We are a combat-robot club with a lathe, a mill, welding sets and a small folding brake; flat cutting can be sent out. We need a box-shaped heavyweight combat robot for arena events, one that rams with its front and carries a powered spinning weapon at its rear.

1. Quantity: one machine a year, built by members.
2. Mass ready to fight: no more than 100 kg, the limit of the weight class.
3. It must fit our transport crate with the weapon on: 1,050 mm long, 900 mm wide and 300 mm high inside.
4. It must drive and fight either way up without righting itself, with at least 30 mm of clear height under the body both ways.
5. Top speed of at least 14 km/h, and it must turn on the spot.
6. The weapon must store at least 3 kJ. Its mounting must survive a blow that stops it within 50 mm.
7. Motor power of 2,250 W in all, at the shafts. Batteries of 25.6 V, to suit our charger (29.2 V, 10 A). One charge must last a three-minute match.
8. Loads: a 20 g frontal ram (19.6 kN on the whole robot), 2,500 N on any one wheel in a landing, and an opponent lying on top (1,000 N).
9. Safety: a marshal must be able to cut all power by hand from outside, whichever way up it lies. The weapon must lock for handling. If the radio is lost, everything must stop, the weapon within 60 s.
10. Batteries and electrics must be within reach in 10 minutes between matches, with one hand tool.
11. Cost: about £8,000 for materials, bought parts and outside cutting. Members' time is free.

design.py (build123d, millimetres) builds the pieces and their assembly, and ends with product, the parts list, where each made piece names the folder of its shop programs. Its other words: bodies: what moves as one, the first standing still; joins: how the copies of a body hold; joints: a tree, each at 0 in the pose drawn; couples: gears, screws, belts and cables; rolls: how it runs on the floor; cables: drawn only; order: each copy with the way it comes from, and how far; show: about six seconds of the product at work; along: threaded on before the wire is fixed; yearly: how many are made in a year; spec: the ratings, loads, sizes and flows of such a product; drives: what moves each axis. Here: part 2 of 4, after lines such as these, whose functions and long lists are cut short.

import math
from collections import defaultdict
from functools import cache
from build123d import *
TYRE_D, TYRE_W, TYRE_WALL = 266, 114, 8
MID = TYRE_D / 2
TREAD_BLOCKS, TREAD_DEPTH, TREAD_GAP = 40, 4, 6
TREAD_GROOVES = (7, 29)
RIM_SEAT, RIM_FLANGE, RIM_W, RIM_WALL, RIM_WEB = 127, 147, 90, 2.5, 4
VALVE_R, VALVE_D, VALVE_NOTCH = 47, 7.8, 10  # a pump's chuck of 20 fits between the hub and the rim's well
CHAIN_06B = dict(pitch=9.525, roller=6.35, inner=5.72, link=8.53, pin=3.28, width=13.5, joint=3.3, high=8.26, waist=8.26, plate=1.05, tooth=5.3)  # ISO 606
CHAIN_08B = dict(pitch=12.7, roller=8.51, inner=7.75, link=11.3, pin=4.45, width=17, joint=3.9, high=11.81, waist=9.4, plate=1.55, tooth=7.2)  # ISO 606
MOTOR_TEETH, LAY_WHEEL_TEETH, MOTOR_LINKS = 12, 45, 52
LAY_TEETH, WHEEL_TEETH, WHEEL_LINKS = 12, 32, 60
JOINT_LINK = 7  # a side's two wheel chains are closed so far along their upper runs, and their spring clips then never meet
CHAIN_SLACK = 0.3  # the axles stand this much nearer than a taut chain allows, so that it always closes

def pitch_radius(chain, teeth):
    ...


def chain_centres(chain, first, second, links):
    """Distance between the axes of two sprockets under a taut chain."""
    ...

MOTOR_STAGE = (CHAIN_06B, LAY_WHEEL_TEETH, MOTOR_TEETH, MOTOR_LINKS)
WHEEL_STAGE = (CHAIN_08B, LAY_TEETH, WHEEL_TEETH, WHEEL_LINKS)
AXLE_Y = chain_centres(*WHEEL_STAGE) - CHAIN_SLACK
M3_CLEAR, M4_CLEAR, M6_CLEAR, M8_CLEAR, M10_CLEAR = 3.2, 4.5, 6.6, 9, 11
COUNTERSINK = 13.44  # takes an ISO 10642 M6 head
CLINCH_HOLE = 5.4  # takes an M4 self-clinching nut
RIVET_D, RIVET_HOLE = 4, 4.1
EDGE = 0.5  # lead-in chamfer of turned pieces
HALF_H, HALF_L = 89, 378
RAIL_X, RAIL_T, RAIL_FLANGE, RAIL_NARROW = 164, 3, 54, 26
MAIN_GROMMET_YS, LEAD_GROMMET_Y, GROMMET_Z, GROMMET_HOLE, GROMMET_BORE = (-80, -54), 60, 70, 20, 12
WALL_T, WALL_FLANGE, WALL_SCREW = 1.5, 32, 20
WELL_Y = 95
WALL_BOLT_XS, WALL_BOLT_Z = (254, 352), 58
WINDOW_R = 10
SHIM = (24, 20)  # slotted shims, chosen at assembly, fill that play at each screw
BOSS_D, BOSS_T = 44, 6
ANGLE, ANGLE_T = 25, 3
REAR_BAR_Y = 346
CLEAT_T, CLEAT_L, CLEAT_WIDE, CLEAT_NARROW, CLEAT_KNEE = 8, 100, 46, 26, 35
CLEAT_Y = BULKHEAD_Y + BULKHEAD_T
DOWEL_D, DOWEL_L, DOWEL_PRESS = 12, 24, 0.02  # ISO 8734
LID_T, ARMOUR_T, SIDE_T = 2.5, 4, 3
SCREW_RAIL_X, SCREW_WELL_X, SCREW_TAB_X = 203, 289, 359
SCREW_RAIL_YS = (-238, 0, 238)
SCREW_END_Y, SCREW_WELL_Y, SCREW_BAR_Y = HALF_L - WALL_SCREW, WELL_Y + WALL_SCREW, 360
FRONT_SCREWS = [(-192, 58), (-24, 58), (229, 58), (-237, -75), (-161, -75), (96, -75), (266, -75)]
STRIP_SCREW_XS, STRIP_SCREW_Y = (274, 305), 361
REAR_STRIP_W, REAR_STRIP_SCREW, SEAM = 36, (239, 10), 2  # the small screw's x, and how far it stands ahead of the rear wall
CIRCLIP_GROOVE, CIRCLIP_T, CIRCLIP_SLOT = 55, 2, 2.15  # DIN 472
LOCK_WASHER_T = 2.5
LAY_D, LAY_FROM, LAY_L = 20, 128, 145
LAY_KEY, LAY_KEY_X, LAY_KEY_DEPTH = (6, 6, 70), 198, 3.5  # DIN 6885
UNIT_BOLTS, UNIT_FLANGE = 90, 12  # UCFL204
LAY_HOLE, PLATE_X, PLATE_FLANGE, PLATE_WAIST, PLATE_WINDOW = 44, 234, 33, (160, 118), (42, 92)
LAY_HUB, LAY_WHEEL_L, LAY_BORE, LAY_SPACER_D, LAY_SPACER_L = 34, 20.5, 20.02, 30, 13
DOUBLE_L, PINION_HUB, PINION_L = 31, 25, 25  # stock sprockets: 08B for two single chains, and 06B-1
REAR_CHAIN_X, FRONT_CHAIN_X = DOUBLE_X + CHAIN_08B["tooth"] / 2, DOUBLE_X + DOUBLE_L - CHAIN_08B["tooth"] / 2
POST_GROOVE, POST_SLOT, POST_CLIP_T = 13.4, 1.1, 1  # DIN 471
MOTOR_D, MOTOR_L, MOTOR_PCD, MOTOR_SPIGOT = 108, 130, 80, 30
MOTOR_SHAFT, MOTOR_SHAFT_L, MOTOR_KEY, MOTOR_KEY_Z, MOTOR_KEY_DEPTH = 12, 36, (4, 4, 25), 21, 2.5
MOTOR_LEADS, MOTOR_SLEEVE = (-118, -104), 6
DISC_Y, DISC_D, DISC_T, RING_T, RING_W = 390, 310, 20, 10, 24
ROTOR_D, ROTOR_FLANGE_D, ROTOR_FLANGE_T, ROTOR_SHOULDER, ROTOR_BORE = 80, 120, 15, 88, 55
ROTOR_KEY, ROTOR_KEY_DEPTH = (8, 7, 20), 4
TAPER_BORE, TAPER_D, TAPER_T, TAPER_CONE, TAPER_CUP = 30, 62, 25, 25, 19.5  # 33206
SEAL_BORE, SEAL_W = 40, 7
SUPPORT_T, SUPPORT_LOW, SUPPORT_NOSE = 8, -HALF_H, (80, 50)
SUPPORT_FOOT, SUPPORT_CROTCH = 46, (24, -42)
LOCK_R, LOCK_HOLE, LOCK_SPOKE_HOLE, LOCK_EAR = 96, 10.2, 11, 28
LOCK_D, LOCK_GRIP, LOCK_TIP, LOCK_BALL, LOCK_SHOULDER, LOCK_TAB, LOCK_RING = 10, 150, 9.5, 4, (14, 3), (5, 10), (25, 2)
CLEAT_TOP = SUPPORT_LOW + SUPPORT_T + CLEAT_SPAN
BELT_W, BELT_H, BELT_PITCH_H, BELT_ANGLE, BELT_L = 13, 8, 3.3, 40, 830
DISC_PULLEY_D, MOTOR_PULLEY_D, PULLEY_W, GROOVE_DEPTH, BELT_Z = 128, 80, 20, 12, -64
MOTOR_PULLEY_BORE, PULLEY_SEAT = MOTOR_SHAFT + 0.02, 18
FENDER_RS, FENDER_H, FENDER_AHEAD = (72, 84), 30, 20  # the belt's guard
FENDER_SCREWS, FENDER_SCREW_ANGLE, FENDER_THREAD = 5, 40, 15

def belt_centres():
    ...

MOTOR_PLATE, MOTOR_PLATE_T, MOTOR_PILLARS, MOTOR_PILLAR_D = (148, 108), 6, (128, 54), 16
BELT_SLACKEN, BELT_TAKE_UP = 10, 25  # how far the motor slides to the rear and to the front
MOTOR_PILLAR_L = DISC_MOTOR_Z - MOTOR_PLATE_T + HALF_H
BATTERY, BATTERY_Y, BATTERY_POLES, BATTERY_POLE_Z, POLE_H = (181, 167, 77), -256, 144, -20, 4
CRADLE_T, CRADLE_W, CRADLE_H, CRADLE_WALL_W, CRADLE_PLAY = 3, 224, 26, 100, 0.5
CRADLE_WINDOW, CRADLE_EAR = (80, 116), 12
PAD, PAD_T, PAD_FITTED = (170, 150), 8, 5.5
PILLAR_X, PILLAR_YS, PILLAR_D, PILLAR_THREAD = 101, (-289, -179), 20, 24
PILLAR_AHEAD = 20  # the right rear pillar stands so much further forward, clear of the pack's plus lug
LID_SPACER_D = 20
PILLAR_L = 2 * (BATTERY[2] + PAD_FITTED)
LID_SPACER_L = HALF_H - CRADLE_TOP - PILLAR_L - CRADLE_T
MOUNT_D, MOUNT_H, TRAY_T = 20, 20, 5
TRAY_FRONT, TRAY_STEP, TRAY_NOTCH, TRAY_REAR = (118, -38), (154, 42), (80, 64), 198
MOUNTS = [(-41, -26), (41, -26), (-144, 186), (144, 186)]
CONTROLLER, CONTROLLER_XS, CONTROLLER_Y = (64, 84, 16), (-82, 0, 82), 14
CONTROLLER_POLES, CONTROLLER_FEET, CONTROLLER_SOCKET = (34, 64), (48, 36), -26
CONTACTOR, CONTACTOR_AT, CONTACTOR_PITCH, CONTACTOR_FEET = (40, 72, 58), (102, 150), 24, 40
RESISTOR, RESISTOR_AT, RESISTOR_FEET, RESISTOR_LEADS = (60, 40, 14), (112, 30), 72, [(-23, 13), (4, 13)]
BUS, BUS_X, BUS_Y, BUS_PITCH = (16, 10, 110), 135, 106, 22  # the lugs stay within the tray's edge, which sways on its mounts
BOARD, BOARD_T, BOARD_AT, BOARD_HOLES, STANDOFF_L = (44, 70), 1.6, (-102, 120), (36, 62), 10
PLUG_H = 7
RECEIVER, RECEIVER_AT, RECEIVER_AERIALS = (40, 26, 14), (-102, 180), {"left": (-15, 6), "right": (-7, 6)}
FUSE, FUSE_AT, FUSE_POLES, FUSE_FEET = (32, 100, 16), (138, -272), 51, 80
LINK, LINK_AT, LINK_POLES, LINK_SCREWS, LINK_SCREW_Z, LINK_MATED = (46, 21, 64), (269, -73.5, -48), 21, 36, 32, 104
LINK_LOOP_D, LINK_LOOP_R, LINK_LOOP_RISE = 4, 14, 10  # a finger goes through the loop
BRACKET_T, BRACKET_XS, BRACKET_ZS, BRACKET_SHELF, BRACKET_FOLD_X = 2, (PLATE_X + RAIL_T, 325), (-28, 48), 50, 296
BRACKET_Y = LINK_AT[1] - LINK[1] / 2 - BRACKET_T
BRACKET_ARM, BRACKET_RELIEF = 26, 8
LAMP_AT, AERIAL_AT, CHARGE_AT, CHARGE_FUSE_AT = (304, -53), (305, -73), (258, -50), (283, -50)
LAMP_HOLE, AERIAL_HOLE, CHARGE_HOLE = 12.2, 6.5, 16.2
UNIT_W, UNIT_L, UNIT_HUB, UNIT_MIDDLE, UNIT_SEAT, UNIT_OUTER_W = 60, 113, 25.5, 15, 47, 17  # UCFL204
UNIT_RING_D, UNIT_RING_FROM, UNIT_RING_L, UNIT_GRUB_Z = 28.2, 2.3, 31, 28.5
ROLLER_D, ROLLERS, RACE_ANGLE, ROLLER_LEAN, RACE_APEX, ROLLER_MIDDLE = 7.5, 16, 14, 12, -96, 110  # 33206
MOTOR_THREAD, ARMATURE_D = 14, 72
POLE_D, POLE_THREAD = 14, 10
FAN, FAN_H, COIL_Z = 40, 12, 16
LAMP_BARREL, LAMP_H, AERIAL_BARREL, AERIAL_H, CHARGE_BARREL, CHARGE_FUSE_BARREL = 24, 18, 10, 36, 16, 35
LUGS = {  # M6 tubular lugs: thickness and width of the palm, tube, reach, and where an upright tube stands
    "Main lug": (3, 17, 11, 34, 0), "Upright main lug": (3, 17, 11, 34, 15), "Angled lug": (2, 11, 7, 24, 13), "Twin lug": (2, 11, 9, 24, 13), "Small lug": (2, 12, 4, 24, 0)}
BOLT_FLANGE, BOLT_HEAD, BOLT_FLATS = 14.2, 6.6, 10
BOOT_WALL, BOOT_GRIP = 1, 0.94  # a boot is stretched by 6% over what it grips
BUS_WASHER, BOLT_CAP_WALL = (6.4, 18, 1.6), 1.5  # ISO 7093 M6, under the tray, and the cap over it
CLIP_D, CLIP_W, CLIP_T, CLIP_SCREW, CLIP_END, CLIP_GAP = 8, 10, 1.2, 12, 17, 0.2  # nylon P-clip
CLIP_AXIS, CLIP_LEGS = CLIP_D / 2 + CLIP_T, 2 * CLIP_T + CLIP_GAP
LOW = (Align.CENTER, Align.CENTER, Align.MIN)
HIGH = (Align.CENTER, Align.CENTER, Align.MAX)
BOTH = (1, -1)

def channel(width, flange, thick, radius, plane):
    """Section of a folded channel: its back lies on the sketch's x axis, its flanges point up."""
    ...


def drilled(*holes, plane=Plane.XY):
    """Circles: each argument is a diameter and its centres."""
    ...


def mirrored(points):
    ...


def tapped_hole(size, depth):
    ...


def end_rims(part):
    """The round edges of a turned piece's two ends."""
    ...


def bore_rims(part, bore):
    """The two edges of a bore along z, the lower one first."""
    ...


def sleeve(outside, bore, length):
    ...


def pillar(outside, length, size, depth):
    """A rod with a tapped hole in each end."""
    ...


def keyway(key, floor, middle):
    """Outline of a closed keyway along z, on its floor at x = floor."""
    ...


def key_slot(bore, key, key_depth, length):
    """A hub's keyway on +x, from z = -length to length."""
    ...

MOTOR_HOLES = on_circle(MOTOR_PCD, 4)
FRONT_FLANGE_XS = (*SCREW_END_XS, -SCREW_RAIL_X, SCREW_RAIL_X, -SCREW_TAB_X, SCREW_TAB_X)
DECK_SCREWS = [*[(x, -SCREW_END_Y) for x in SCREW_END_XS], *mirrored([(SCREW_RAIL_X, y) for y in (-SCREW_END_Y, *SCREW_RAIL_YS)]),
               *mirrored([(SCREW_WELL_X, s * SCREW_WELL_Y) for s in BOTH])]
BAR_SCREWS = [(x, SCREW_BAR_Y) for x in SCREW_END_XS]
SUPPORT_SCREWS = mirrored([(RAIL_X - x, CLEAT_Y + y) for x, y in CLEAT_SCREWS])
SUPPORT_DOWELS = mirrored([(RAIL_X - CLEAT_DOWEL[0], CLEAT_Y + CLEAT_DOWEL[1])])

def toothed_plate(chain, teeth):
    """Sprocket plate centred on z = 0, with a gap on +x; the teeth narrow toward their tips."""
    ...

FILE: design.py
def pulley(pitch_d, bore, key, key_depth):
    """Section A pulley centred on z = 0, with a keyway on +x and an M6 set screw on +y."""
    outside, slope = pitch_d / 2 + BELT_PITCH_H, math.tan(math.radians(BELT_ANGLE / 2))
    floor = BELT_W / 2 - GROOVE_DEPTH * slope
    with BuildPart() as part:
        Cylinder(outside, PULLEY_W)
        Hole(bore / 2)
        chamfer(end_rims(part), EDGE)
        with BuildSketch(Plane.XZ):
            Polygon((outside, BELT_W / 2), (outside - GROOVE_DEPTH, floor), (outside - GROOVE_DEPTH, -floor), (outside, -BELT_W / 2), align=None)
        revolve(axis=Axis.Z, mode=Mode.SUBTRACT)
        add(key_slot(bore, key, key_depth, PULLEY_W), mode=Mode.SUBTRACT)
        Cylinder(3, outside, rotation=(-90, 0, 0), align=LOW, mode=Mode.SUBTRACT)
    return part.part


@cache
def make_disc_pulley():
    return pulley(DISC_PULLEY_D, ROTOR_D, ROTOR_KEY, ROTOR_KEY_DEPTH)


@cache
def make_motor_pulley():
    return pulley(MOTOR_PULLEY_D, MOTOR_PULLEY_BORE, MOTOR_KEY, MOTOR_KEY_DEPTH)


SUPPORT_HOLES, DOWEL_HOLES = ([(x, y - DISC_Y) for x, y in points] for points in (SUPPORT_SCREWS, SUPPORT_DOWELS))
FENDER_HOLES = [tuple(Vector(0, sum(FENDER_RS) / 2).rotate(Axis.Z, (k - (FENDER_SCREWS - 1) / 2) * FENDER_SCREW_ANGLE))[:2] for k in range(FENDER_SCREWS)]


def disc_support(lower):
    """An A whose feet are dowelled and bolted to the cleats; the shaft stands at the origin, and an ear takes the lock pin."""
    front, back, foot = CLEAT_Y + 4 - DISC_Y, CLEAT_Y + CLEAT_L - 4 - DISC_Y, RAIL_X - 2
    half = [SUPPORT_CROTCH, (foot - SUPPORT_FOOT, front + CLEAT_KNEE - 4), (foot - SUPPORT_FOOT, front), (foot, front), (foot, back),
            (SUPPORT_NOSE[0] / 2 + 14, -8), (SUPPORT_NOSE[0] / 2, SUPPORT_NOSE[1])]
    with BuildPart() as support:
        with BuildSketch() as outline:
            Polygon(*half, *[(-x, y) for x, y in reversed(half)], align=None)
            fillet(outline.vertices(), WINDOW_R)
            SlotCenterPoint(((LOCK_R + SUPPORT_NOSE[0] / 2) / 2, 0), (LOCK_R, 0), LOCK_EAR)
            with Locations((LOCK_R + LOCK_EAR / 2, 0)):
                Rectangle(LOCK_R - SUPPORT_NOSE[0] / 2, -SUPPORT_CROTCH[1] + 6, align=Align.MAX)
            if lower:  # a skid under the pulley, which carries the belt's guard
                with BuildSketch(mode=Mode.PRIVATE) as skid:
                    Circle(FENDER_RS[1])
                    with Locations((0, SUPPORT_CROTCH[1])):
                        Rectangle(DISC_D, DISC_D, align=(Align.CENTER, Align.MAX), mode=Mode.SUBTRACT)
                add(skid.sketch)
        extrude(amount=SUPPORT_T)
        extrude(drilled((TAPER_BORE, [(0, 0)]), (M8_CLEAR, SUPPORT_HOLES), (DOWEL_D + DOWEL_PRESS, DOWEL_HOLES), (LOCK_HOLE, [(LOCK_R, 0)]), *[(M6_CLEAR, FENDER_HOLES)] * lower),
                SUPPORT_T, mode=Mode.SUBTRACT)
        chamfer(bore_rims(support, TAPER_BORE)[0], 2 * EDGE)
    return support.part


@cache
def make_disc_support():
    return disc_support(lower=False)


@cache
def make_lower_disc_support():
    return disc_support(lower=True)


@cache
def make_belt_guard():
    """A wall round the pulley and the belt, which a low opponent meets first; it is screwed to the lower support from below."""
    with BuildPart() as guard:
        with BuildSketch():
            Circle(FENDER_RS[1])
            Circle(FENDER_RS[0], mode=Mode.SUBTRACT)
            with Locations((0, -FENDER_AHEAD)):
                Rectangle(DISC_D, DISC_D, align=(Align.CENTER, Align.MAX), mode=Mode.SUBTRACT)
        extrude(amount=FENDER_H)
        with Locations(*[Pos(x, y) * Rot(180, 0, 0) for x, y in FENDER_HOLES]):
            add(tapped_hole(6, FENDER_THREAD), mode=Mode.SUBTRACT)
    return guard.part


@cache
def make_motor_plate():
    """The disc's motor stands on z = 0; the plate slides on its pillars to tighten the belt."""
    with BuildPart() as plate:
        with BuildSketch():
            RectangleRounded(*MOTOR_PLATE, WINDOW_R)
            Circle((MOTOR_SPIGOT + 0.4) / 2, mode=Mode.SUBTRACT)
            with GridLocations(*MOTOR_PILLARS, 2, 2):
                SlotCenterToCenter(BELT_SLACKEN + BELT_TAKE_UP, M6_CLEAR, rotation=90, mode=Mode.SUBTRACT)
        extrude(amount=MOTOR_PLATE_T)
        with Locations((0, 0, MOTOR_PLATE_T)):
            with Locations(*MOTOR_HOLES):
                CounterSinkHole(M6_CLEAR / 2, COUNTERSINK / 2, counter_sink_angle=90)
    return plate.part


@cache
def make_motor_pillar():
    with BuildPart() as part:
        add(sleeve(MOTOR_PILLAR_D, 6, MOTOR_PILLAR_L))  # M6 right through
    return part.part


# ======================================================================== batteries and electrics

CRADLE_SPAN = BATTERY[1] + 2 * (CRADLE_PLAY + CRADLE_T)


@cache
def make_battery_cradle():
    """One lies under the batteries and one, turned over, on top of them; the lips take a ram's shock to the pillars."""
    holes = mirrored([(PILLAR_X, y - BATTERY_Y) for y in (*PILLAR_YS, PILLAR_YS[1] - PILLAR_AHEAD)])
    with BuildPart() as cradle:
        extrude(channel(CRADLE_SPAN, CRADLE_H, CRADLE_T, CRADLE_T, Plane.YZ), CRADLE_WALL_W / 2, both=True)
        with BuildSketch():
            RectangleRounded(CRADLE_W, CRADLE_SPAN - 5 * CRADLE_T, 3)
            with Locations(*mirrored([holes[1]])):
                RectangleRounded(CRADLE_W - 2 * PILLAR_X, 2 * CRADLE_EAR, 3)
        extrude(amount=CRADLE_T)
        with BuildSketch():
            RectangleRounded(*CRADLE_WINDOW, WINDOW_R)
            add(drilled((M8_CLEAR, holes)))
        extrude(amount=CRADLE_T, mode=Mode.SUBTRACT)
    return cradle.part


@cache
def make_battery_pad():
    with BuildPart() as pad:
        with BuildSketch():
            RectangleRounded(*PAD, WINDOW_R)
        extrude(amount=PAD_T)
    return pad.part


@cache
def make_battery_pillar():
    return pillar(PILLAR_D, PILLAR_L, 8, PILLAR_THREAD)


@cache
def make_lid_spacer():
    return sleeve(LID_SPACER_D, M8_CLEAR, LID_SPACER_L)


def corners(centre, pitch):
    return [(centre[0] + sx * pitch[0] / 2, centre[1] + sy * pitch[1] / 2) for sx in BOTH for sy in BOTH]


CONTROLLER_SCREWS = [p for x in CONTROLLER_XS for p in corners((x, CONTROLLER_Y), CONTROLLER_FEET)]
CONTACTOR_SCREWS = [(CONTACTOR_AT[0], CONTACTOR_AT[1] + s * CONTACTOR_FEET / 2) for s in BOTH]
BUS_POLES, BUS_FEET = [k * BUS_PITCH for k in range(-2, 3)], (-1.5 * BUS_PITCH, 1.5 * BUS_PITCH)
BUS_SCREWS = mirrored([(BUS_X, BUS_Y + y) for y in BUS_FEET])
BOARD_SCREWS = corners(BOARD_AT, BOARD_HOLES)
TRAY_HOLES = [(M6_CLEAR, MOUNTS + BUS_SCREWS), (M4_CLEAR, CONTROLLER_SCREWS + CONTACTOR_SCREWS), (M3_CLEAR, BOARD_SCREWS)]


@cache
def make_tray():
    """In the robot's own x and y; its two wings lie beside the disc's motor."""
    half = [TRAY_FRONT, (TRAY_FRONT[0], TRAY_STEP[1]), TRAY_STEP, (TRAY_STEP[0], TRAY_REAR), (TRAY_NOTCH[0], TRAY_REAR), TRAY_NOTCH]
    with BuildPart() as tray:
        with BuildSketch() as outline:
            Polygon(*half, *[(-x, y) for x, y in reversed(half)], align=None)
            fillet(outline.vertices(), 5)
        extrude(amount=TRAY_T)
        extrude(drilled(*TRAY_HOLES), TRAY_T, mode=Mode.SUBTRACT)
    return tray.part


@cache
def make_bus_bar():
    """It is coated all over but for the seats of its lugs."""
    with BuildPart() as bar:
        Box(BUS[0], BUS[2], BUS[1])
        with Locations(*[(0, y) for y in (*BUS_POLES, *BUS_FEET)]):
            Hole(3)  # M6
    return bar.part


LINK_HOLES = [(LINK_AT[0] + s * LINK_SCREWS / 2, LINK_AT[2] + LINK_SCREW_Z) for s in BOTH]


@cache
def make_link_bracket():
    """Lying on its upright: X is the robot's x, Y points down from the shelf, Z to the rear. Upright and shelf both end on the bearing plate."""
    (start, end), high, bend = BRACKET_XS, BRACKET_ZS[1] - BRACKET_ZS[0], 2 * BRACKET_T
    with BuildPart() as bracket:
        with BuildSketch(Plane.YZ.offset(start)):
            RectangleRounded(2 * high, 2 * high, bend, align=Align.MIN)
            with Locations((BRACKET_T, BRACKET_T)):
                RectangleRounded(2 * high, 2 * high, BRACKET_T, align=Align.MIN, mode=Mode.SUBTRACT)
            Rectangle(high, BRACKET_SHELF, align=Align.MIN, mode=Mode.INTERSECT)
        extrude(amount=end - start)
        Box(BRACKET_FOLD_X, BRACKET_RELIEF, BRACKET_SHELF - BRACKET_ARM, align=Align.MIN, mode=Mode.SUBTRACT)  # the link's plug passes here
        extrude(drilled((CLINCH_HOLE, [(x, BRACKET_ZS[1] - z) for x, z in LINK_HOLES])), BRACKET_T, mode=Mode.SUBTRACT)
        shelf = [(LAMP_HOLE, [LAMP_AT, CHARGE_FUSE_AT]), (AERIAL_HOLE, [AERIAL_AT]), (CHARGE_HOLE, [CHARGE_AT])]
        extrude(drilled(*[(d, [(x, y - BRACKET_Y) for x, y in points]) for d, points in shelf], plane=Plane.XZ), -BRACKET_T, mode=Mode.SUBTRACT)
    return bracket.part


@cache
def make_radio_board():
    with BuildPart() as board:
        Box(*BOARD, BOARD_T, align=LOW)
        with GridLocations(*BOARD_HOLES, 2, 2):
            Hole(M3_CLEAR / 2)
    return board.part


# ======================================================================== bought parts

def hexagon(flats, height):
    """Hexagon on z = 0 with its corners turned off."""
    with BuildPart() as part:
        Cylinder(0.578 * flats, height, align=LOW)
        chamfer(part.edges().filter_by(GeomType.CIRCLE), min(0.07 * flats, 0.2 * height))
        with BuildSketch():
            RegularPolygon(flats / 2, 6, major_radius=False)
        extrude(amount=height, mode=Mode.INTERSECT)
    return part.part


def socket(flats, top):
    with BuildSketch(Plane.XY.offset(top)) as sketch:
        RegularPolygon(flats / 2, 6, major_radius=False)
    return sketch.sketch


def shank(size, length):
    with BuildPart() as part:
        Cylinder(size / 2, length, align=HIGH)
        chamfer(part.edges().sort_by(Axis.Z)[0], min(0.6, 0.12 * size))
    return part.part


@cache
def make_button_screw(size, length):
    """ISO 7380."""
    head, high, key = {3: (5.7, 1.65, 2), 4: (7.6, 2.2, 2.5), 6: (10.5, 3.3, 4), 8: (14, 4.4, 5)}[size]
    with BuildPart() as screw:
        with BuildSketch(Plane.XZ):
            with BuildLine():
                Polyline((0.22 * head, high), (0, high), (0, 0), (head / 2, 0), (head / 2, 0.15 * high))
                RadiusArc((head / 2, 0.15 * high), (0.22 * head, high), -0.6 * head)
            make_face()
        revolve(axis=Axis.Z)
        add(shank(size, length))
        extrude(socket(key, high), -0.6 * high, mode=Mode.SUBTRACT)
    return screw.part


@cache
def make_cap_screw(size, length):
    """ISO 4762."""
    head, key = {6: (10, 5), 8: (13, 6), 10: (16, 8)}[size]
    with BuildPart() as screw:
        Cylinder(head / 2, size, align=LOW)
        chamfer(screw.edges().sort_by(Axis.Z)[-1], 0.09 * size)
        add(shank(size, length))
        extrude(socket(key, size), -0.55 * size, mode=Mode.SUBTRACT)
    return screw.part


@cache
def make_countersunk_screw():
    """ISO 10642 M6 x 16."""
    with BuildPart() as screw:
        Cone(3, 6.72, 3.72, align=HIGH)
        add(shank(6, 16))
        extrude(socket(4, 0), -2.6, mode=Mode.SUBTRACT)
    return screw.part


@cache
def make_hex_bolt():
    """ISO 4017 M10 x 25."""
    with BuildPart() as bolt:
        add(hexagon(16, 6.4))
        add(shank(10, 25))
    return bolt.part


@cache
def make_flange_bolt(size, length):
    """DIN 6921."""
    flats, high, flange = {6: (10, 6.6, 14.2), 8: (13, 8.1, 18)}[size]
    with BuildPart() as bolt:
        add(hexagon(flats, high))
        Cylinder(flange / 2, 1.2, align=LOW)
        add(shank(size, length))
    return bolt.part


@cache
def make_set_screw(length):
    """ISO 4026 M6."""
    with BuildPart() as screw:
        add(shank(6, length))
        extrude(socket(3, 0), -2.3, mode=Mode.SUBTRACT)
    return screw.part


@cache
def make_nut(size, flats, height, collar=0.0):
    """Hexagon nut; with a collar it has a nylon insert."""
    with BuildPart() as nut:
        add(hexagon(flats, height))
        if collar:
            with Locations((0, 0, height)):
                Cone(0.47 * flats, 0.4 * flats, collar, align=LOW)
        Hole(size / 2)
    return nut.part


@cache
def make_weld_nut(size, flats, height, hole):
    """DIN 929: its pilot reaches down into the sheet."""
    with BuildPart() as nut:
        with BuildSketch():
            RegularPolygon(flats / 2, 6, major_radius=False)
        extrude(amount=height)
        Cylinder(hole / 2 - 0.1, 0.9, align=HIGH)
        Hole(size / 2)
    return nut.part


@cache
def make_clinch_nut():
    with BuildPart() as nut:
        Cylinder(7.9 / 2, 2, align=LOW)
        Cylinder(CLINCH_HOLE / 2, 0.9, align=HIGH)
        Hole(2)
    return nut.part


@cache
def make_ring(bore, outside, height):
    """A washer, or one ring of a ball bearing."""
    with BuildPart() as ring:
        Cylinder(outside / 2, height, align=LOW)
        Hole(bore / 2)
    return ring.part


@cache
def make_shim(thick):
    """Its slot is open toward -x."""
    with BuildPart() as shim:
        with BuildSketch():
            RectangleRounded(*SHIM, 2)
            SlotCenterPoint((-SHIM[0] / 2, 0), (0, 0), M8_CLEAR, mode=Mode.SUBTRACT)
        extrude(amount=thick)
    return shim.part


@cache
def make_circlip():
    """DIN 472, 52 x 2, sprung into its groove."""
    outer, band, lug, gap = CIRCLIP_GROOVE / 2, 4.7, 6.7, 7.6
    with BuildPart() as ring:
        with BuildSketch():
            Circle(outer)
            with Locations((0, -0.2 * band)):
                Circle(outer - 0.8 * band, mode=Mode.SUBTRACT)
            with Locations((0, -outer)):
                Rectangle(gap + 11, lug, align=(Align.CENTER, Align.MIN))
            Circle(outer, mode=Mode.INTERSECT)
            Rectangle(gap, 2 * outer, align=(Align.CENTER, Align.MAX), mode=Mode.SUBTRACT)
            with Locations(*mirrored([(gap / 2 + 2.5, lug - outer - 2.5)])):
                Circle(1.25, mode=Mode.SUBTRACT)
        extrude(amount=CIRCLIP_T)
    return ring.part

@cache
def make_post_circlip():
    """DIN 471, 14 x 1, sprung into its groove."""
    inner, band, lug, gap = POST_GROOVE / 2, 2.1, 3.5, 3.3
    with BuildPart() as ring:
        with BuildSketch():
            with Locations((0, 0.2 * band)):
                Circle(inner + 0.8 * band)
            Rectangle(gap + 2 * lug, inner + lug, align=(Align.CENTER, Align.MAX))
            Circle(inner + lug, mode=Mode.INTERSECT)
            Circle(inner, mode=Mode.SUBTRACT)
            Rectangle(gap, 2 * POST_GROOVE, align=(Align.CENTER, Align.MAX), mode=Mode.SUBTRACT)
            with Locations(*mirrored([((gap + lug) / 2, -inner - 1.1)])):
                Circle(0.85, mode=Mode.SUBTRACT)
        extrude(amount=POST_CLIP_T)
    return ring.part


@cache
def make_key(width, height, length):
    """DIN 6885 A, along x."""
    with BuildPart() as key:
        with BuildSketch():
            SlotOverall(length, width)
        extrude(amount=height)
    return key.part


@cache
def make_dowel():
    """ISO 8734; the end on z = 0 goes in first."""
    with BuildPart() as dowel:
        Cylinder(DOWEL_D / 2, DOWEL_L, align=LOW)
        chamfer(dowel.edges().filter_by(GeomType.CIRCLE), EDGE)
    return dowel.part


@cache
def make_rivet():
    """Solid rivet as set, through the front plate and its wall."""
    head, high, grip = 1.75 * RIVET_D / 2, 0.6 * RIVET_D, ARMOUR_T + WALL_T
    dome = (head ** 2 + high ** 2) / (2 * high)
    with BuildPart() as rivet:
        with BuildSketch(Plane.XZ):
            with BuildLine():
                Polyline((head, 0), (RIVET_D / 2, 0), (RIVET_D / 2, -grip), (head, -grip))
                RadiusArc((head, -grip), (0, -grip - high), dome)
                Line((0, -grip - high), (0, high))
                RadiusArc((0, high), (head, 0), dome)
            make_face()
        revolve(axis=Axis.Z)
    return rivet.part


LOCK_EYE_Z = LOCK_SHOULDER[1] + LOCK_TAB[1] - 3


@cache
def make_lock_pin():
    """Ball detent pin, its shoulder on z = 0."""
    with BuildPart() as pin:
        with BuildSketch():
            Circle(LOCK_D / 2)
            Rectangle(LOCK_TAB[0], LOCK_D, mode=Mode.INTERSECT)
        extrude(amount=LOCK_SHOULDER[1] + LOCK_TAB[1])
        Cylinder(LOCK_SHOULDER[0] / 2, LOCK_SHOULDER[1], align=LOW)
        Cylinder(LOCK_D / 2, LOCK_GRIP + LOCK_TIP, align=HIGH)
        chamfer(pin.edges().sort_by(Axis.Z)[0], 3 * EDGE)
        with Locations((0, 0, LOCK_EYE_Z)):
            Cylinder(LOCK_RING[1] / 2 + 0.55, LOCK_D, rotation=(0, 90, 0), mode=Mode.SUBTRACT)
        with Locations((0, (LOCK_D - LOCK_BALL) / 2, -LOCK_GRIP - LOCK_BALL / 2)):
            Cylinder(LOCK_BALL / 2 + 0.1, LOCK_BALL, rotation=(-90, 0, 0), align=LOW, mode=Mode.SUBTRACT)
            Sphere(LOCK_BALL / 2)
    return pin.part


@cache
def make_lock_ring():
    with BuildPart() as ring:
        with Locations((0, (LOCK_RING[0] - LOCK_RING[1]) / 2, LOCK_EYE_Z)):
            Torus((LOCK_RING[0] - LOCK_RING[1]) / 2, LOCK_RING[1] / 2)
    return ring.part


def tyre_section(inset, floor):
    """The tyre's outline, so far inside its skin, closed at the radius floor."""
    half, bulge, shoulder = TYRE_W / 2 - inset, 0.38 * TYRE_D, (TYRE_D / 2 - 11 - 0.7 * inset, 0.41 * TYRE_W - 0.7 * inset)
    bead = (RIM_FLANGE / 2 + 1, RIM_W / 2 - 1.2 * inset)
    with BuildSketch(Plane.XZ) as section:
        with BuildLine():
            Polyline(bead, (floor, bead[1]), (floor, -bead[1]), (bead[0], -bead[1]))
            ThreePointArc(bead, (bulge, half), shoulder)
            ThreePointArc((bead[0], -bead[1]), (bulge, -half), (shoulder[0], -shoulder[1]))
            ThreePointArc(shoulder, (TYRE_D / 2 - inset, 0), (shoulder[0], -shoulder[1]))
        make_face()
    return section.sketch


@cache
def make_tyre():
    """A centre rib and two rows of blocks on each side of it; the beads are drawn tight on the rim."""
    crown = lambda w: TYRE_D / 2 - 11 * (w / (0.41 * TYRE_W)) ** 2
    with BuildPart() as tyre:
        revolve(tyre_section(0, RIM_SEAT / 2 - 0.2), Axis.Z)
        revolve(tyre_section(TYRE_WALL, RIM_SEAT / 2 - 5), Axis.Z, mode=Mode.SUBTRACT)
        with BuildSketch(Plane.XZ):
            with Locations(*[(crown(w), s * w) for w in TREAD_GROOVES for s in BOTH]):
                Rectangle(2 * TREAD_DEPTH, TREAD_GAP - 1)
        revolve(axis=Axis.Z, mode=Mode.SUBTRACT)
        with BuildPart(mode=Mode.PRIVATE) as cross_grooves:
            with BuildSketch(Plane.XZ):
                floor = [(crown(w) - TREAD_DEPTH + 0.5, w) for w in (TREAD_GROOVES[0], TREAD_GROOVES[1], TYRE_W / 2)]
                with BuildLine():
                    ThreePointArc(*floor)
                    Polyline(floor[-1], (TYRE_D, TYRE_W / 2), (TYRE_D, TREAD_GROOVES[0]), floor[0])
                make_face()
                mirror(about=Plane.XZ)
            extrude(amount=TREAD_GAP / 2, both=True)
        with PolarLocations(0, TREAD_BLOCKS):
            add(cross_grooves.part.solids(), mode=Mode.SUBTRACT)
    return tyre.part


@cache
def make_inner_tube():
    with BuildPart() as tube:
        revolve(tyre_section(TYRE_WALL + 0.5, RIM_SEAT / 2 + 0.5), Axis.Z)
        with Locations((VALVE_R, 0, 0)):
            Sphere(VALVE_D / 2)
            Cylinder(VALVE_D / 2 - 0.1, RIM_SEAT / 2 - VALVE_R + 1.5, rotation=(0, 90, 0), align=LOW)
            Cylinder(VALVE_D / 2 - 0.2, 36, align=LOW)
        revolve(tyre_section(TYRE_WALL + 2, RIM_SEAT / 2 + 2), Axis.Z, mode=Mode.SUBTRACT)
    return tube.part


def chain_pins(chain, first, second, links):
    """Pin centres, clockwise. The first sprocket turns at the origin with a pin on its x axis, the second on +x."""
    span, pitch, r1, r2 = chain_centres(chain, first, second, links), chain["pitch"], pitch_radius(chain, first), pitch_radius(chain, second)
    lean = math.asin((r1 - r2) / span)
    run, wrap, top = span * math.cos(lean) / pitch, second * (0.5 - lean / math.pi), 90 - math.degrees(lean)
    on = lambda radius, degrees: Vector(radius, 0).rotate(Axis.Z, degrees)
    pins = []
    for step in (top * first / 360 % 1 + k for k in range(links)):
        if step < run:
            pins.append(on(r1, top) + on(step * pitch, top - 90))
        elif step < run + wrap:
            pins.append(Vector(span, 0) + on(r2, top - (step - run) * 360 / second))
        elif step < 2 * run + wrap:
            pins.append(Vector(span, 0) + on(r2, -top) + on((step - run - wrap) * pitch, -top - 90))
        else:
            pins.append(on(r1, -top - (step - 2 * run - wrap) * 360 / first))
    return pins


def mesh_angle(stage):
    """How far the second sprocket is turned so that its gaps take the rollers."""
    pin = max(chain_pins(*stage), key=lambda p: p.X) - Vector(chain_centres(*stage), 0)
    return math.degrees(math.atan2(pin.Y, pin.X))


def link_plate(chain):
    with BuildSketch() as plate:
        SlotCenterToCenter(chain["pitch"], chain["high"])
        if chain["waist"] < chain["high"]:
            with Locations(*[(0, s * (chain["waist"] + chain["pitch"]) / 2) for s in BOTH]):
                Circle(chain["pitch"] / 2, mode=Mode.SUBTRACT)
    return plate.sketch


def chain_link(chain, outer, joint=False):
    """A connecting link has longer pins and a spring clip on +z."""
    gap = chain["link"] + 0.1 if outer else chain["inner"]
    with BuildPart() as link:
        extrude(link_plate(chain), gap / 2 + chain["plate"] if outer else chain["link"] / 2, both=True)
        Box(3 * chain["pitch"], 2 * chain["high"], gap, mode=Mode.SUBTRACT)
        with GridLocations(chain["pitch"], 0, 2, 1):
            if outer:
                Cylinder(chain["pin"] / 2, chain["width"])
            else:
                Cylinder(chain["roller"] / 2, gap)
                Hole(chain["pin"] / 2 + 0.04)
            if joint:
                Cylinder(chain["pin"] / 2, chain["width"] / 2 + chain["joint"], align=LOW)
        if joint:
            with BuildSketch(Plane.XY.offset(gap / 2 + chain["plate"])):
                SlotCenterToCenter(chain["pitch"], 0.7 * chain["high"])
            extrude(amount=0.5 * chain["plate"])
    return link.part.solid()


def roller_chain(stage, slack=0):
    """A closed loop of inner and outer links; its slack lies in the play of the straight runs' pins."""
    run, links = 0.95 * chain_centres(*stage), [chain_link(stage[0], outer) for outer in (False, True)]
    pins = [pin - Vector(slack * min(1, max(0, pin.X / run)), 0) for pin in chain_pins(*stage)]
    places = [Location((p + q) / 2, (0, 0, math.degrees(math.atan2(q.Y - p.Y, q.X - p.X)))) for p, q in zip(pins, pins[1:] + pins[:1])]
    return Part([(chain_link(stage[0], True, joint=True) if k == JOINT_LINK else links[k % 2]).moved(place) for k, place in enumerate(places)])


@cache
def make_motor_chain():
    return roller_chain(MOTOR_STAGE)


@cache
def make_wheel_chain():
    return roller_chain(WHEEL_STAGE, CHAIN_SLACK)


PINION_GRUB_Z, DOUBLE_GRUB_Z = PINION_L / 2, (FRONT_CHAIN_X - REAR_CHAIN_X) / 2
MOTOR_SPROCKET = (CHAIN_06B, MOTOR_TEETH, MOTOR_SHAFT, PINION_HUB, PINION_L, MOTOR_KEY, MOTOR_KEY_DEPTH, PINION_GRUB_Z)
LAY_SPROCKET = (CHAIN_08B, LAY_TEETH, LAY_D, LAY_HUB, DOUBLE_L, LAY_KEY, LAY_KEY_DEPTH, DOUBLE_GRUB_Z)


def hub_sprocket(chain, teeth, bore, hub, length, key, key_depth, grub_z, double=False):
    """Finished-bore sprocket: hub on +z, keyway on +x, M6 set screw on +y. A double one has a second row of teeth at the hub's far end."""
    with BuildPart() as sprocket:
        with Locations((0, 0, 0), *[(0, 0, length - chain["tooth"])] * double):
            add(toothed_plate(chain, teeth))
        Cylinder(hub / 2, length - chain["tooth"] / 2, align=LOW)
        Hole(bore / 2)
        add(key_slot(bore, key, key_depth, length), mode=Mode.SUBTRACT)
        with Locations((0, 0, grub_z)):
            Cylinder(3, hub / 2, rotation=(-90, 0, 0), align=LOW, mode=Mode.SUBTRACT)
    return sprocket.part


@cache
def make_motor_sprocket():
    return hub_sprocket(*MOTOR_SPROCKET)


@cache
def make_layshaft_sprocket():
    return hub_sprocket(*LAY_SPROCKET, double=True)


@cache
def make_unit_housing():
    """Cast housing with the insert's outer ring in it; the bolts lie on y."""
    ear = (UNIT_L - UNIT_BOLTS) / 2
    lean = math.asin((UNIT_W / 2 - ear) / (UNIT_BOLTS / 2))
    flank = [(UNIT_W / 2 * math.cos(lean), UNIT_W / 2 * math.sin(lean)), (ear * math.cos(lean), UNIT_BOLTS / 2 + ear * math.sin(lean))]
    with BuildPart() as housing:
        with BuildSketch():
            Circle(UNIT_W / 2)
            for turn in (0, 180):
                Polygon(*flank, *[(-x, y) for x, y in reversed(flank)], align=None, rotation=turn)
            with GridLocations(0, UNIT_BOLTS, 1, 2):
                Circle(ear)
                Circle(6, mode=Mode.SUBTRACT)
        extrude(amount=UNIT_FLANGE)
        with Locations((0, 0, UNIT_FLANGE)):
            Cone(UNIT_W / 2 - 2, 0.46 * UNIT_W, UNIT_HUB - UNIT_FLANGE, align=LOW)
        with Locations(Pos(0, 0, (UNIT_FLANGE + UNIT_HUB) / 2 + 1) * Rot(0, 0, 40) * Rot(0, 90, 0)):  # grease nipple
            Cylinder(3.5, UNIT_W / 2 + 4, align=LOW)
            Cylinder(2.2, UNIT_W / 2 + 8, align=LOW)
        Hole(UNIT_RING_D / 2 + 0.05)
        with Locations((0, 0, UNIT_MIDDLE - UNIT_OUTER_W / 2 - UNIT_HUB), (0, 0, UNIT_MIDDLE + UNIT_OUTER_W / 2)):
            Cylinder(UNIT_SEAT / 2 - 1, UNIT_HUB, align=LOW, mode=Mode.SUBTRACT)
    return housing.part


@cache
def make_unit_ring():
    with BuildPart() as ring:
        with Locations((0, 0, UNIT_RING_FROM)):
            add(sleeve(UNIT_RING_D, LAY_D, UNIT_RING_L))
        with Locations((0, 0, UNIT_GRUB_Z)):
            Cylinder(3, UNIT_RING_D, rotation=(-90, 0, 0), align=LOW, mode=Mode.SUBTRACT)
    return ring.part


@cache
def make_taper_cup():
    slope = math.tan(math.radians(RACE_ANGLE))
    with BuildPart() as ring:
        Cylinder(TAPER_D / 2, TAPER_CUP, align=LOW)
        fillet(ring.edges().filter_by(GeomType.CIRCLE).sort_by(Axis.Z)[0], 1)
        Cone(0.04 - RACE_APEX * slope, 0.04 + (TAPER_CUP - RACE_APEX) * slope, TAPER_CUP, align=LOW, mode=Mode.SUBTRACT)
    return ring.part


@cache
def make_taper_cone():
    """Inner ring with its rollers."""
    half = math.radians(RACE_ANGLE - ROLLER_LEAN)
    slope, long = math.tan(math.radians(ROLLER_LEAN) - half), 0.68 * TAPER_CONE
    low, high = TAPER_T - 0.87 * TAPER_CONE, TAPER_T - 0.19 * TAPER_CONE
    r_low, r_high = (low - RACE_APEX) * slope + 0.2, (high - RACE_APEX) * slope + 0.2
    with BuildPart() as ring:
        with BuildSketch(Plane.XZ):
            Polygon((TAPER_BORE / 2, TAPER_T - TAPER_CONE), (r_low + 0.12 * ROLLER_D, TAPER_T - TAPER_CONE), (r_low + 0.12 * ROLLER_D, low), (r_low, low), (r_high, high),
                    (r_high + 0.35 * ROLLER_D, high), (r_high + 0.35 * ROLLER_D, TAPER_T), (TAPER_BORE / 2, TAPER_T), align=None)
        revolve(axis=Axis.Z)
        with Locations(*[Rot(0, 0, 360 * (k + 0.5) / ROLLERS) * Pos(0, 0, RACE_APEX) * Rot(0, ROLLER_LEAN, 0) * Pos(0, 0, ROLLER_MIDDLE) for k in range(ROLLERS)]):
            Cone((ROLLER_MIDDLE - long / 2) * math.tan(half), (ROLLER_MIDDLE + long / 2) * math.tan(half), long)
    return ring.part


@cache
def make_shaft_seal():
    """40 x 62 x 7, the air side on z = 0."""
    r, room = SEAL_BORE / 2, (TAPER_D - SEAL_BORE) / 2
    case = [(0.93, 0), (1, 0.1), (1, 0.9), (0.93, 1), (0.76, 1), (0.72, 0.95), (0.72, 0.28)]
    lip = [(0.3, 0.28), (0.25, 0.42), (0.3, 0.56), (0.36, 0.8), (0.3, 0.95), (0.23, 0.95), (0, 0.72), (0.205, 0.28), (0.22, 0)]
    with BuildPart() as seal:
        with BuildSketch(Plane.XZ):
            Polygon(*[(r + a * room, b * SEAL_W) for a, b in case], *[(r + a * SEAL_W, b * SEAL_W) for a, b in lip], align=None)
        revolve(axis=Axis.Z)
    return seal.part


@cache
def make_belt():
    """The disc's pulley turns at the origin, the motor's on +x."""
    span, r1, r2 = belt_centres(), DISC_PULLEY_D / 2, MOTOR_PULLEY_D / 2
    lean = math.asin((r1 - r2) / span)
    top1, top2 = (r1 * math.sin(lean), r1 * math.cos(lean)), (span + r2 * math.sin(lean), r2 * math.cos(lean))
    low = BELT_W / 2 - BELT_H * math.tan(math.radians(BELT_ANGLE / 2))
    with BuildPart() as belt:
        with BuildLine() as pitch_line:
            Line(top1, top2)
            ThreePointArc(top2, (span + r2, 0), (top2[0], -top2[1]))
            Line((top2[0], -top2[1]), (top1[0], -top1[1]))
            ThreePointArc((top1[0], -top1[1]), (-r1, 0), top1)
        with BuildSketch(Plane(origin=(*top1, 0), x_dir=(math.sin(lean), math.cos(lean), 0), z_dir=(math.cos(lean), -math.sin(lean), 0))):
            Polygon((BELT_PITCH_H, -BELT_W / 2), (BELT_PITCH_H, BELT_W / 2), (BELT_PITCH_H - BELT_H, low), (BELT_PITCH_H - BELT_H, -low), align=None)
        sweep(path=pitch_line.wire())
    return belt.part


@cache
def make_motor_body():
    """The face lies on z = 0, and the two leads leave toward +x."""
    with BuildPart() as motor:
        Cylinder(MOTOR_D / 2, MOTOR_L, align=HIGH)
        chamfer(motor.edges().filter_by(GeomType.CIRCLE), 3)
        with Locations((0, 0, -18), (0, 0, -MOTOR_L + 34)):  # seams of the end caps
            Torus(MOTOR_D / 2, 0.8, mode=Mode.SUBTRACT)
        Cylinder(MOTOR_SPIGOT / 2, 2, align=LOW)
        with Locations(*[(0, 0, z) for z in MOTOR_LEADS]):
            Cylinder(5.5, MOTOR_D / 2 + MOTOR_SLEEVE, rotation=(0, 90, 0), align=LOW)
        with Locations((0, 0, -19)):
            Cylinder(ARMATURE_D / 2 + 1, MOTOR_L - 38, align=HIGH, mode=Mode.SUBTRACT)
        with Locations((0, 0, 2)):
            Cylinder(MOTOR_SHAFT / 2 + 0.03, MOTOR_L - 4, align=HIGH, mode=Mode.SUBTRACT)
        extrude(drilled((6, MOTOR_HOLES)), -MOTOR_THREAD, mode=Mode.SUBTRACT)
    return motor.part


@cache
def make_motor_rotor():
    with BuildPart() as rotor:
        with Locations((0, 0, MOTOR_SHAFT_L)):
            Cylinder(MOTOR_SHAFT / 2, MOTOR_SHAFT_L + MOTOR_L - 7, align=HIGH)
        chamfer(rotor.edges().sort_by(Axis.Z)[-1], EDGE)
        with Locations((0, 0, -20)):
            Cylinder(ARMATURE_D / 2, 68, align=HIGH)
            Cylinder(16, MOTOR_L - 40, align=HIGH)  # commutator
        extrude(keyway(MOTOR_KEY, MOTOR_SHAFT / 2 - MOTOR_KEY_DEPTH, MOTOR_KEY_Z), MOTOR_SHAFT, mode=Mode.SUBTRACT)
    return rotor.part


def with_poles(case, poles, plane):
    """A case with round terminal posts, tapped M6, that stand on the plane."""
    with BuildPart() as unit:
        add(case)
        extrude(drilled((POLE_D, poles), plane=plane), POLE_H)
        extrude(drilled((6, poles), plane=plane.offset(POLE_H)), -POLE_THREAD, mode=Mode.SUBTRACT)
    return unit.part


def case(size, feet, screw):
    """A box on z = 0 with tapped holes in its underside."""
    with BuildPart() as box:
        with BuildSketch():
            RectangleRounded(*size[:2], 4)
        extrude(amount=size[2])
        extrude(drilled((screw, feet)), 8, mode=Mode.SUBTRACT)
    return box.part


BATTERY_TERMINALS = mirrored([(BATTERY_POLES / 2, BATTERY_POLE_Z)])
CONTROLLER_TERMINALS = corners((0, 0), CONTROLLER_POLES)
CONTACTOR_TERMINALS, CONTACTOR_HOLES = [(0, k * CONTACTOR_PITCH) for k in (-1, 0, 1)], [(0, s * CONTACTOR_FEET / 2) for s in BOTH]
FUSE_TERMINALS = [(0, s * FUSE_POLES / 2) for s in BOTH]


@cache
def make_battery():
    """Lying on its side, with the terminals toward +y."""
    with BuildPart() as block:
        Box(*BATTERY)
        fillet(block.edges().filter_by(Axis.Y), 4)
    return with_poles(block.part, [(x, -z) for x, z in BATTERY_TERMINALS], Plane(origin=(0, BATTERY[1] / 2, 0), x_dir=(1, 0, 0), z_dir=(0, 1, 0)))


@cache
def make_controller():
    """Supply terminals toward +y, motor terminals toward -y, and a keyed signal socket beside the fan."""
    with BuildPart() as body:
        add(case(CONTROLLER, corners((0, 0), CONTROLLER_FEET), 4))
        with Locations((0, 0, CONTROLLER[2])):
            with GridLocations(FAN / 5 - 0.4, 0, 6, 1):
                Box(2, FAN, 8, align=LOW)  # fins
            with Locations((CONTROLLER_SOCKET, 0)):
                Box(6, 10, PLUG_H, align=LOW)
    return with_poles(body.part, CONTROLLER_TERMINALS, Plane.XY.offset(CONTROLLER[2]))


@cache
def make_controller_fan():
    with BuildPart() as fan:
        with BuildSketch(Plane.XY.offset(CONTROLLER[2] + 8)):
            RectangleRounded(FAN, FAN, 4)
            Circle(FAN / 2 - 1.5, mode=Mode.SUBTRACT)
            Circle(FAN / 4)
            with PolarLocations(0.36 * FAN, 7):
                Rectangle(0.27 * FAN, 2, rotation=15)
        extrude(amount=FAN_H)
    return fan.part


@cache
def make_contactor():
    """Its poles are, from -y: made when the coil pulls, common, made at rest. The coil's keyed socket looks toward +y."""
    with BuildPart() as body:
        add(case(CONTACTOR, CONTACTOR_HOLES, 4))
        with Locations((0, CONTACTOR[1] / 2, COIL_Z)):
            Box(12, 8, 7)
    return with_poles(body.part, CONTACTOR_TERMINALS, Plane.XY.offset(CONTACTOR[2]))


@cache
def make_resistor():
    """Metal-clad, with a foot at each end; its two leads leave the top."""
    with BuildPart() as resistor:
        Box(*RESISTOR, align=LOW)
        Box(RESISTOR_FEET + 10, RESISTOR[1] / 2, CLIP_LEGS, align=LOW)
        extrude(drilled((M4_CLEAR, mirrored([(RESISTOR_FEET / 2, 0)]))), CLIP_LEGS, mode=Mode.SUBTRACT)
    return resistor.part


@cache
def make_fuse():
    with BuildPart() as body:
        add(case(FUSE, [(0, s * FUSE_FEET / 2) for s in BOTH], 6))
        with Locations((0, 0, FUSE[2])):
            Box(19, 29, 11, align=LOW)
    return with_poles(body.part, FUSE_TERMINALS, Plane.XY.offset(FUSE[2]))


@cache
def make_receiver():
    """The channel plug and the two aerials' sockets are on top."""
    with BuildPart() as receiver:
        Box(*RECEIVER, align=LOW)
        fillet(receiver.edges().filter_by(Axis.Z), 2)
        with Locations((0, -5, RECEIVER[2])):
            Box(18, 6, 5, align=LOW)
        with Locations(*[(x, y, RECEIVER[2]) for x, y in RECEIVER_AERIALS.values()]):
            Cylinder(3, 5, align=LOW)
    return receiver.part


LINK_OVERLAP = 2 * LINK[2] - LINK_MATED


@cache
def make_link_socket():
    """Two-pole connector with two pilot contacts, standing up; its main cables are crimped in from below."""
    with BuildPart() as housing:
        Box(*LINK, align=LOW)
        with Locations((0, 0, LINK[2])):
            Box(LINK[0] - 5, LINK[1] - 5, LINK_OVERLAP, align=HIGH, mode=Mode.SUBTRACT)
        extrude(drilled((M4_CLEAR, mirrored([(LINK_SCREWS / 2, LINK_SCREW_Z)])), plane=Plane.XZ), LINK[1], both=True, mode=Mode.SUBTRACT)
    return housing.part


@cache
def make_link_plug():
    """The mating connector: its poles are bridged, and so are its pilot contacts, which part first."""
    with BuildPart() as plug:
        with Locations((0, 0, LINK_MATED + LINK_LOOP_RISE)):
            Torus(LINK_LOOP_R, LINK_LOOP_D / 2, rotation=(90, 0, 0))
        with Locations((0, 0, LINK_MATED)):
            Box(LINK[0], LINK[1], LINK_MATED - LINK[2], align=HIGH)
        with Locations((0, 0, LINK[2])):
            Box(LINK[0] - 5, LINK[1] - 5, LINK_OVERLAP, align=HIGH)
    return plug.part


def panel_part(size, barrel, flange, body, high):
    """A flange on z = 0 with a round-topped body on it, and a threaded barrel below."""
    with BuildPart() as part:
        Cylinder(body / 2, high, align=LOW)
        fillet(part.edges().sort_by(Axis.Z)[-1], min(body, high) / 3)
        Cylinder(flange / 2, 2, align=LOW)
        Cylinder(size / 2, barrel, align=HIGH)
    return part.part


@cache
def make_lamp():
    return panel_part(12, LAMP_BARREL, 14, 10, LAMP_H)


@cache
def make_aerial():
    return panel_part(6, AERIAL_BARREL, 10, 9, AERIAL_H)


@cache
def make_charge_socket():
    return panel_part(16, CHARGE_BARREL, 20, 18, 12)


@cache
def make_charge_fuse():
    return panel_part(12, CHARGE_FUSE_BARREL, 15, 13, 10)


@cache
def make_lug(name):
    """The cable leaves along +x, or upward from a tube that stands at +x."""
    palm, width, tube, reach, offset = LUGS[name]
    with BuildPart() as lug:
        with BuildSketch():
            if offset:
                SlotCenterPoint((offset / 2, 0), (0, 0), width)
            else:
                Circle(width / 2)
                Rectangle(BOLT_FLANGE / 2 + 3, width, align=(Align.MIN, Align.CENTER))
            Circle(3.2, mode=Mode.SUBTRACT)
        extrude(amount=palm)
        if offset:
            with Locations((offset, 0)):
                Cylinder(tube / 2, reach, align=LOW)
        else:
            with Locations((reach, 0, tube / 2 + 0.1)):
                Cylinder(tube / 2, reach - BOLT_FLANGE / 2 - 0.4, rotation=(0, 90, 0), align=HIGH)
    return lug.part


@cache
def make_board_fuse():
    """Blade fuse holder with an M6 eye; its lead leaves along +x."""
    with BuildPart() as holder:
        add(make_lug("Small lug"))
        with Locations((LUGS["Small lug"][3], 0)):
            Box(14, 16, 24, align=(Align.MAX, Align.CENTER, Align.MIN))
    return holder.part


@cache
def make_boot(lug):
    """Rubber cap over a lug and its bolt, whose head it grips."""
    palm, width, tube, reach, offset = LUGS[lug]
    room, head = max(width, BOLT_FLANGE) + 0.2, palm + BOLT_HEAD
    length = offset or (reach - room / 2 if tube > head else 0)
    with BuildPart() as boot:
        for wall, high, mode in ((BOOT_WALL, (head if offset else max(head, tube + 0.2)) + BOOT_WALL, Mode.ADD), (0, palm + 1.4, Mode.SUBTRACT)):
            with BuildSketch():
                Circle(room / 2 + wall)
                if length:
                    SlotCenterPoint((length / 2, 0), (0, 0), room + 2 * wall)
            extrude(amount=high, mode=mode)
            if offset:
                with Locations((offset, 0)):
                    Cylinder(BOOT_GRIP * tube / 2 + wall, reach, align=LOW, mode=mode)
        extrude(socket(BOOT_GRIP * BOLT_FLATS, head), -head, mode=Mode.SUBTRACT)
        if not offset:
            with Locations((BOLT_FLANGE / 2, 0)):
                Box(reach, tube + 0.2, tube + 0.2, align=(Align.MIN, Align.CENTER, Align.MIN), mode=Mode.SUBTRACT)
            Box(reach, width + 0.2, palm + 0.2, align=(Align.MIN, Align.CENTER, Align.MIN), mode=Mode.SUBTRACT)
    return boot.part


@cache
def make_bolt_cap():
    """Rubber cap over a flange bolt and its large washer; it grips the head, and its rim lies on z = 0."""
    room, head = BUS_WASHER[1] + 0.2, BUS_WASHER[2] + BOLT_HEAD
    with BuildPart() as cap:
        Cylinder(room / 2 + BOLT_CAP_WALL, head + BOLT_CAP_WALL, align=LOW)
        fillet(cap.edges().sort_by(Axis.Z)[-1], 2 * BOLT_CAP_WALL)
        Cylinder(room / 2, BUS_WASHER[2] + 1.4, align=LOW, mode=Mode.SUBTRACT)
        extrude(socket(BOOT_GRIP * BOLT_FLATS, head), -head, mode=Mode.SUBTRACT)
    return cap.part


@cache
def make_p_clip():
    """The cable runs along y above x = 0; the screw stands at +x."""
    with BuildPart() as clip:
        with BuildSketch(Plane.XZ):
            with Locations((0, CLIP_AXIS)):
                Circle(CLIP_AXIS)
            Rectangle(CLIP_END, CLIP_LEGS, align=Align.MIN)
            with Locations((0, CLIP_AXIS)):
                Circle(CLIP_D / 2, mode=Mode.SUBTRACT)
            with Locations((0, CLIP_T)):
                Rectangle(CLIP_END, CLIP_GAP, align=Align.MIN, mode=Mode.SUBTRACT)
        extrude(amount=CLIP_W / 2, both=True)
        extrude(drilled((4.4, [(CLIP_SCREW, 0)])), CLIP_LEGS, mode=Mode.SUBTRACT)
    return clip.part


@cache
def make_edge_clip():
    """Grips a plate's edge, which lies along y on z = 0; the leads run along x through its loop."""
    eye = GROMMET_Z - PLATE_WAIST[1] / 2
    with BuildPart() as clip:
        with BuildSketch(Plane.YZ):
            Rectangle(CLIP_W, 2 * eye)
            with Locations((0, eye)):
                Circle(CLIP_AXIS)
                Circle(CLIP_D / 2, mode=Mode.SUBTRACT)
        extrude(amount=RAIL_T / 2 + CLIP_T, both=True)
        Box(RAIL_T - 0.1, CLIP_W, eye, align=HIGH, mode=Mode.SUBTRACT)
    return clip.part


@cache
def make_grommet():
    """For a 20 hole in a 3 panel, which lies from z = 0 to -3."""
    with BuildPart() as grommet:
        with Locations((0, 0, 2), (0, 0, -RAIL_T - 2)):
            Cylinder(GROMMET_HOLE / 2 + 1.5, 4)
        fillet(grommet.edges().filter_by(GeomType.CIRCLE), 0.8)
        Cylinder(GROMMET_HOLE / 2, RAIL_T, align=HIGH)
        Hole(GROMMET_BORE / 2)
    return grommet.part


@cache
def make_rubber_mount():
    with BuildPart() as mount:
        Cylinder(MOUNT_D / 2, MOUNT_H, align=LOW)
        with Locations((0, 0, 0), (0, 0, MOUNT_H - 6)):
            Cylinder(3, 6, align=LOW, mode=Mode.SUBTRACT)
    return mount.part


@cache
def make_standoff():
    with BuildPart() as standoff:
        with BuildSketch():
            RegularPolygon(5.5 / 2, 6, major_radius=False)
            Circle(1.5, mode=Mode.SUBTRACT)
        extrude(amount=STANDOFF_L)
    return standoff.part


# ======================================================================== where each copy stands, and how it gets there

AT, BODIES, JOINS = defaultdict(list), defaultdict(list), []
RIGHT, REAR, UP = Vector(1, 0, 0), Vector(0, 1, 0), Vector(0, 0, 1)
FLIP = Rot(180, 0, 0)
SIDES = {"right": 1, "left": -1}
AWAY = 260  # takes a piece clear of the frame
LID_Z = HALF_H + LID_T


def turn(side):
    """The left side is the right one, turned over about the robot's long axis."""
    return Rot(0, 0 if side > 0 else 180, 0)


def across(x, y=0, z=0):
    """Z points outboard, X to the rear."""
    return Location(Plane((x, y, z), x_dir=REAR, z_dir=RIGHT))


def facing(way, y, x=0, z=0):
    """Z points to the rear (1) or to the front (-1)."""
    return Location(Plane((x, y, z), x_dir=RIGHT, z_dir=way * REAR))


def level(way, z, points):
    """Z points up (1) or down (-1)."""
    return [Location(Plane((x, y, z), x_dir=RIGHT, z_dir=way * UP)) for x, y in points]


def key_seat(floor, middle):
    return Location(Plane((floor, 0, middle), x_dir=UP, z_dir=RIGHT))


def grub_seat(shaft, length, z):
    return facing(1, shaft / 2 + length, z=z)


def put(piece, places, on=Location(), body="frame"):
    """Records copies of a piece, and gives their names."""
    places = [places] if isinstance(places, Location) else places
    names = [f"{piece}-{len(AT[piece]) + k + 1}" for k in range(len(places))]
    AT[piece] += [Pos(0, 0, MID) * on * place for place in places]
    BODIES[body] += names
    return names


def place_of(copy):
    piece, _, number = copy.rpartition("-")
    return AT[piece][int(number) - 1]


def of(body, piece):
    return [copy for copy in BODIES[body] if copy.rpartition("-")[0] == piece]


def join(copies, others, how):
    JOINS.extend([copy, other, how] for copy in copies for other in others)
    return copies


def first(copies):
    return [{"put": copies}]


def move(copies, *path):
    """A step of the order; the path leads from the place outward."""
    return [{"put": copies, "path": [[round(c, 3) for c in leg] for leg in path]}]


def axial(copies, travel, *then):
    """Steps for copies that each come in along their own z."""
    ways = defaultdict(list)
    for copy in copies:
        ways[tuple(round(c, 4) for c in place_of(copy).z_axis.direction)].append(copy)
    return [step for way, some in ways.items() for step in move(some, travel * Vector(way), *then)]


def locked(screw, seats, body, travel):
    """Cap screws on wedge-locking washers."""
    washers = put(f"Lock washer {screw.split()[2]}", seats, body=body)
    return axial(washers, travel) + axial(put(screw, [seat * Pos(0, 0, LOCK_WASHER_T) for seat in seats], body=body), travel)


def wound(copies):
    """A chain is laid round its sprockets and closed by its connecting link; the endless belt is laid on before the disc's shaft goes in"""
    return [{"put": copies, "in_place": "wound"}]


def group(name, steps, *path):
    """Built aside, then brought in as one."""
    return [{"group": name, "steps": steps}, *(move([f"@{name}"], *path) if path else first([f"@{name}"]))]


def with_nuts(sheet, *nuts):
    """A sheet whose nuts are tack welded or clinched before it goes into the frame."""
    steps = first(sheet)
    for copies in nuts:
        steps += axial(join(copies, sheet, "press" if copies[0].startswith("Clinch") else "weld"), 20)
    return steps


def under_flanges(points, thick):
    """Places on the inner faces of a channel's two flanges."""
    return [place for s in BOTH for place in level(-s, s * (HALF_H - thick), points)]


REAR_STRIP_AT = (REAR_STRIP_SCREW[0], HALF_L - REAR_STRIP_SCREW[1])
CLEAT_ZS = (SUPPORT_LOW + SUPPORT_T + CLEAT_T / 2, CLEAT_TOP - CLEAT_T / 2)

def weld_frame():
    """The main frame, MIG welded on a flat jig."""
    wall = put("Front wall", facing(1, -HALF_L))
    nuts = put("Weld nut M8", [facing(1, WALL_T - HALF_L, x, z) for x, z in FRONT_SCREWS] + under_flanges([(x, -SCREW_END_Y) for x in FRONT_FLANGE_XS], WALL_T))
    clinched = put("Clinch nut", under_flanges(mirrored([(x, -STRIP_SCREW_Y) for x in STRIP_SCREW_XS]), WALL_T))
    steps, rails = group("front wall", with_nuts(wall, nuts, clinched)), []
    for name, side in SIDES.items():
        on, out = turn(side), side * RIGHT
        rail = join(put("Rail", across(RAIL_X), on), wall, "weld")
        nuts = put("Weld nut M8", under_flanges([(SCREW_RAIL_X, y) for y in (*SCREW_RAIL_YS, SCREW_END_Y)], RAIL_T), on)
        unit_nuts = put("Weld nut M10", [across(RAIL_X + RAIL_T, 0, s * UNIT_BOLTS / 2) for s in BOTH], on)
        bosses = join(put("Axle boss", [across(RAIL_X - BOSS_T, s * AXLE_Y) for s in BOTH], on), rail, "weld")
        parts = with_nuts(rail, nuts, unit_nuts) + move(bosses, -20 * out)
        cleats = put("Cleat", [Pos(side * RAIL_X, CLEAT_Y, z + side * CLEAT_T / 2) * turn(-side) for z in CLEAT_ZS])
        steps += group(f"{name} rail", parts + move(join(cleats, rail, "weld"), -40 * out), AWAY * REAR)
        for way, y in ((-1, -WELL_Y), (1, WELL_Y), (-1, HALF_L)):
            cross = join(put("Cross wall", facing(way, y), on), rail, "weld")
            nuts = put("Weld nut M8", under_flanges([(x, y + way * WALL_SCREW) for x in (SCREW_WELL_X, SCREW_TAB_X)], WALL_T)
                       + [facing(way, y + way * WALL_T, WALL_BOLT_XS[0], s * WALL_BOLT_Z) for s in BOTH], on)
            clinched = put("Clinch nut", under_flanges([REAR_STRIP_AT], WALL_T), on) if y == HALF_L else []
            steps += group(cross[0].lower(), with_nuts(cross, nuts, *[clinched] * bool(clinched)), AWAY * out)
        rails += rail
    steps += move(join(put("Bulkhead", facing(-1, CLEAT_Y)), rails + of("frame", "Cleat"), "weld"), -10 * REAR, AWAY * UP)
    bar = join(put("Rear bar", Pos(0, REAR_BAR_Y, HALF_H) * Rot(0, 180, 0)), rails, "weld")
    return steps + group("rear bar", with_nuts(bar, put("Weld nut M8", level(-1, HALF_H - ANGLE_T, BAR_SCREWS))), 60 * UP)


def fit_dowels(way, face, cleats):
    """They are driven through a support into its cleats until they are flush with it."""
    dowels = put("Dowel", level(way, face - way * DOWEL_L, SUPPORT_DOWELS))
    return axial([join([dowel], [cleat], "press")[0] for dowel, cleat in zip(dowels, cleats)], 60)


def fit_floor():
    """The lower disc support and the bottom plate share four screws."""
    steps = move(put("Lower disc support", Pos(0, DISC_Y, SUPPORT_LOW)), -60 * UP) + fit_dowels(-1, SUPPORT_LOW, of("frame", "Cleat")[::2])
    steps += move(put("Bottom plate", Pos(0, 0, -LID_Z)), -60 * UP)
    return steps + axial(put("Armour screw", level(-1, -LID_Z, DECK_SCREWS)) + put("Support screw", level(-1, -LID_Z, SUPPORT_SCREWS)), 40)
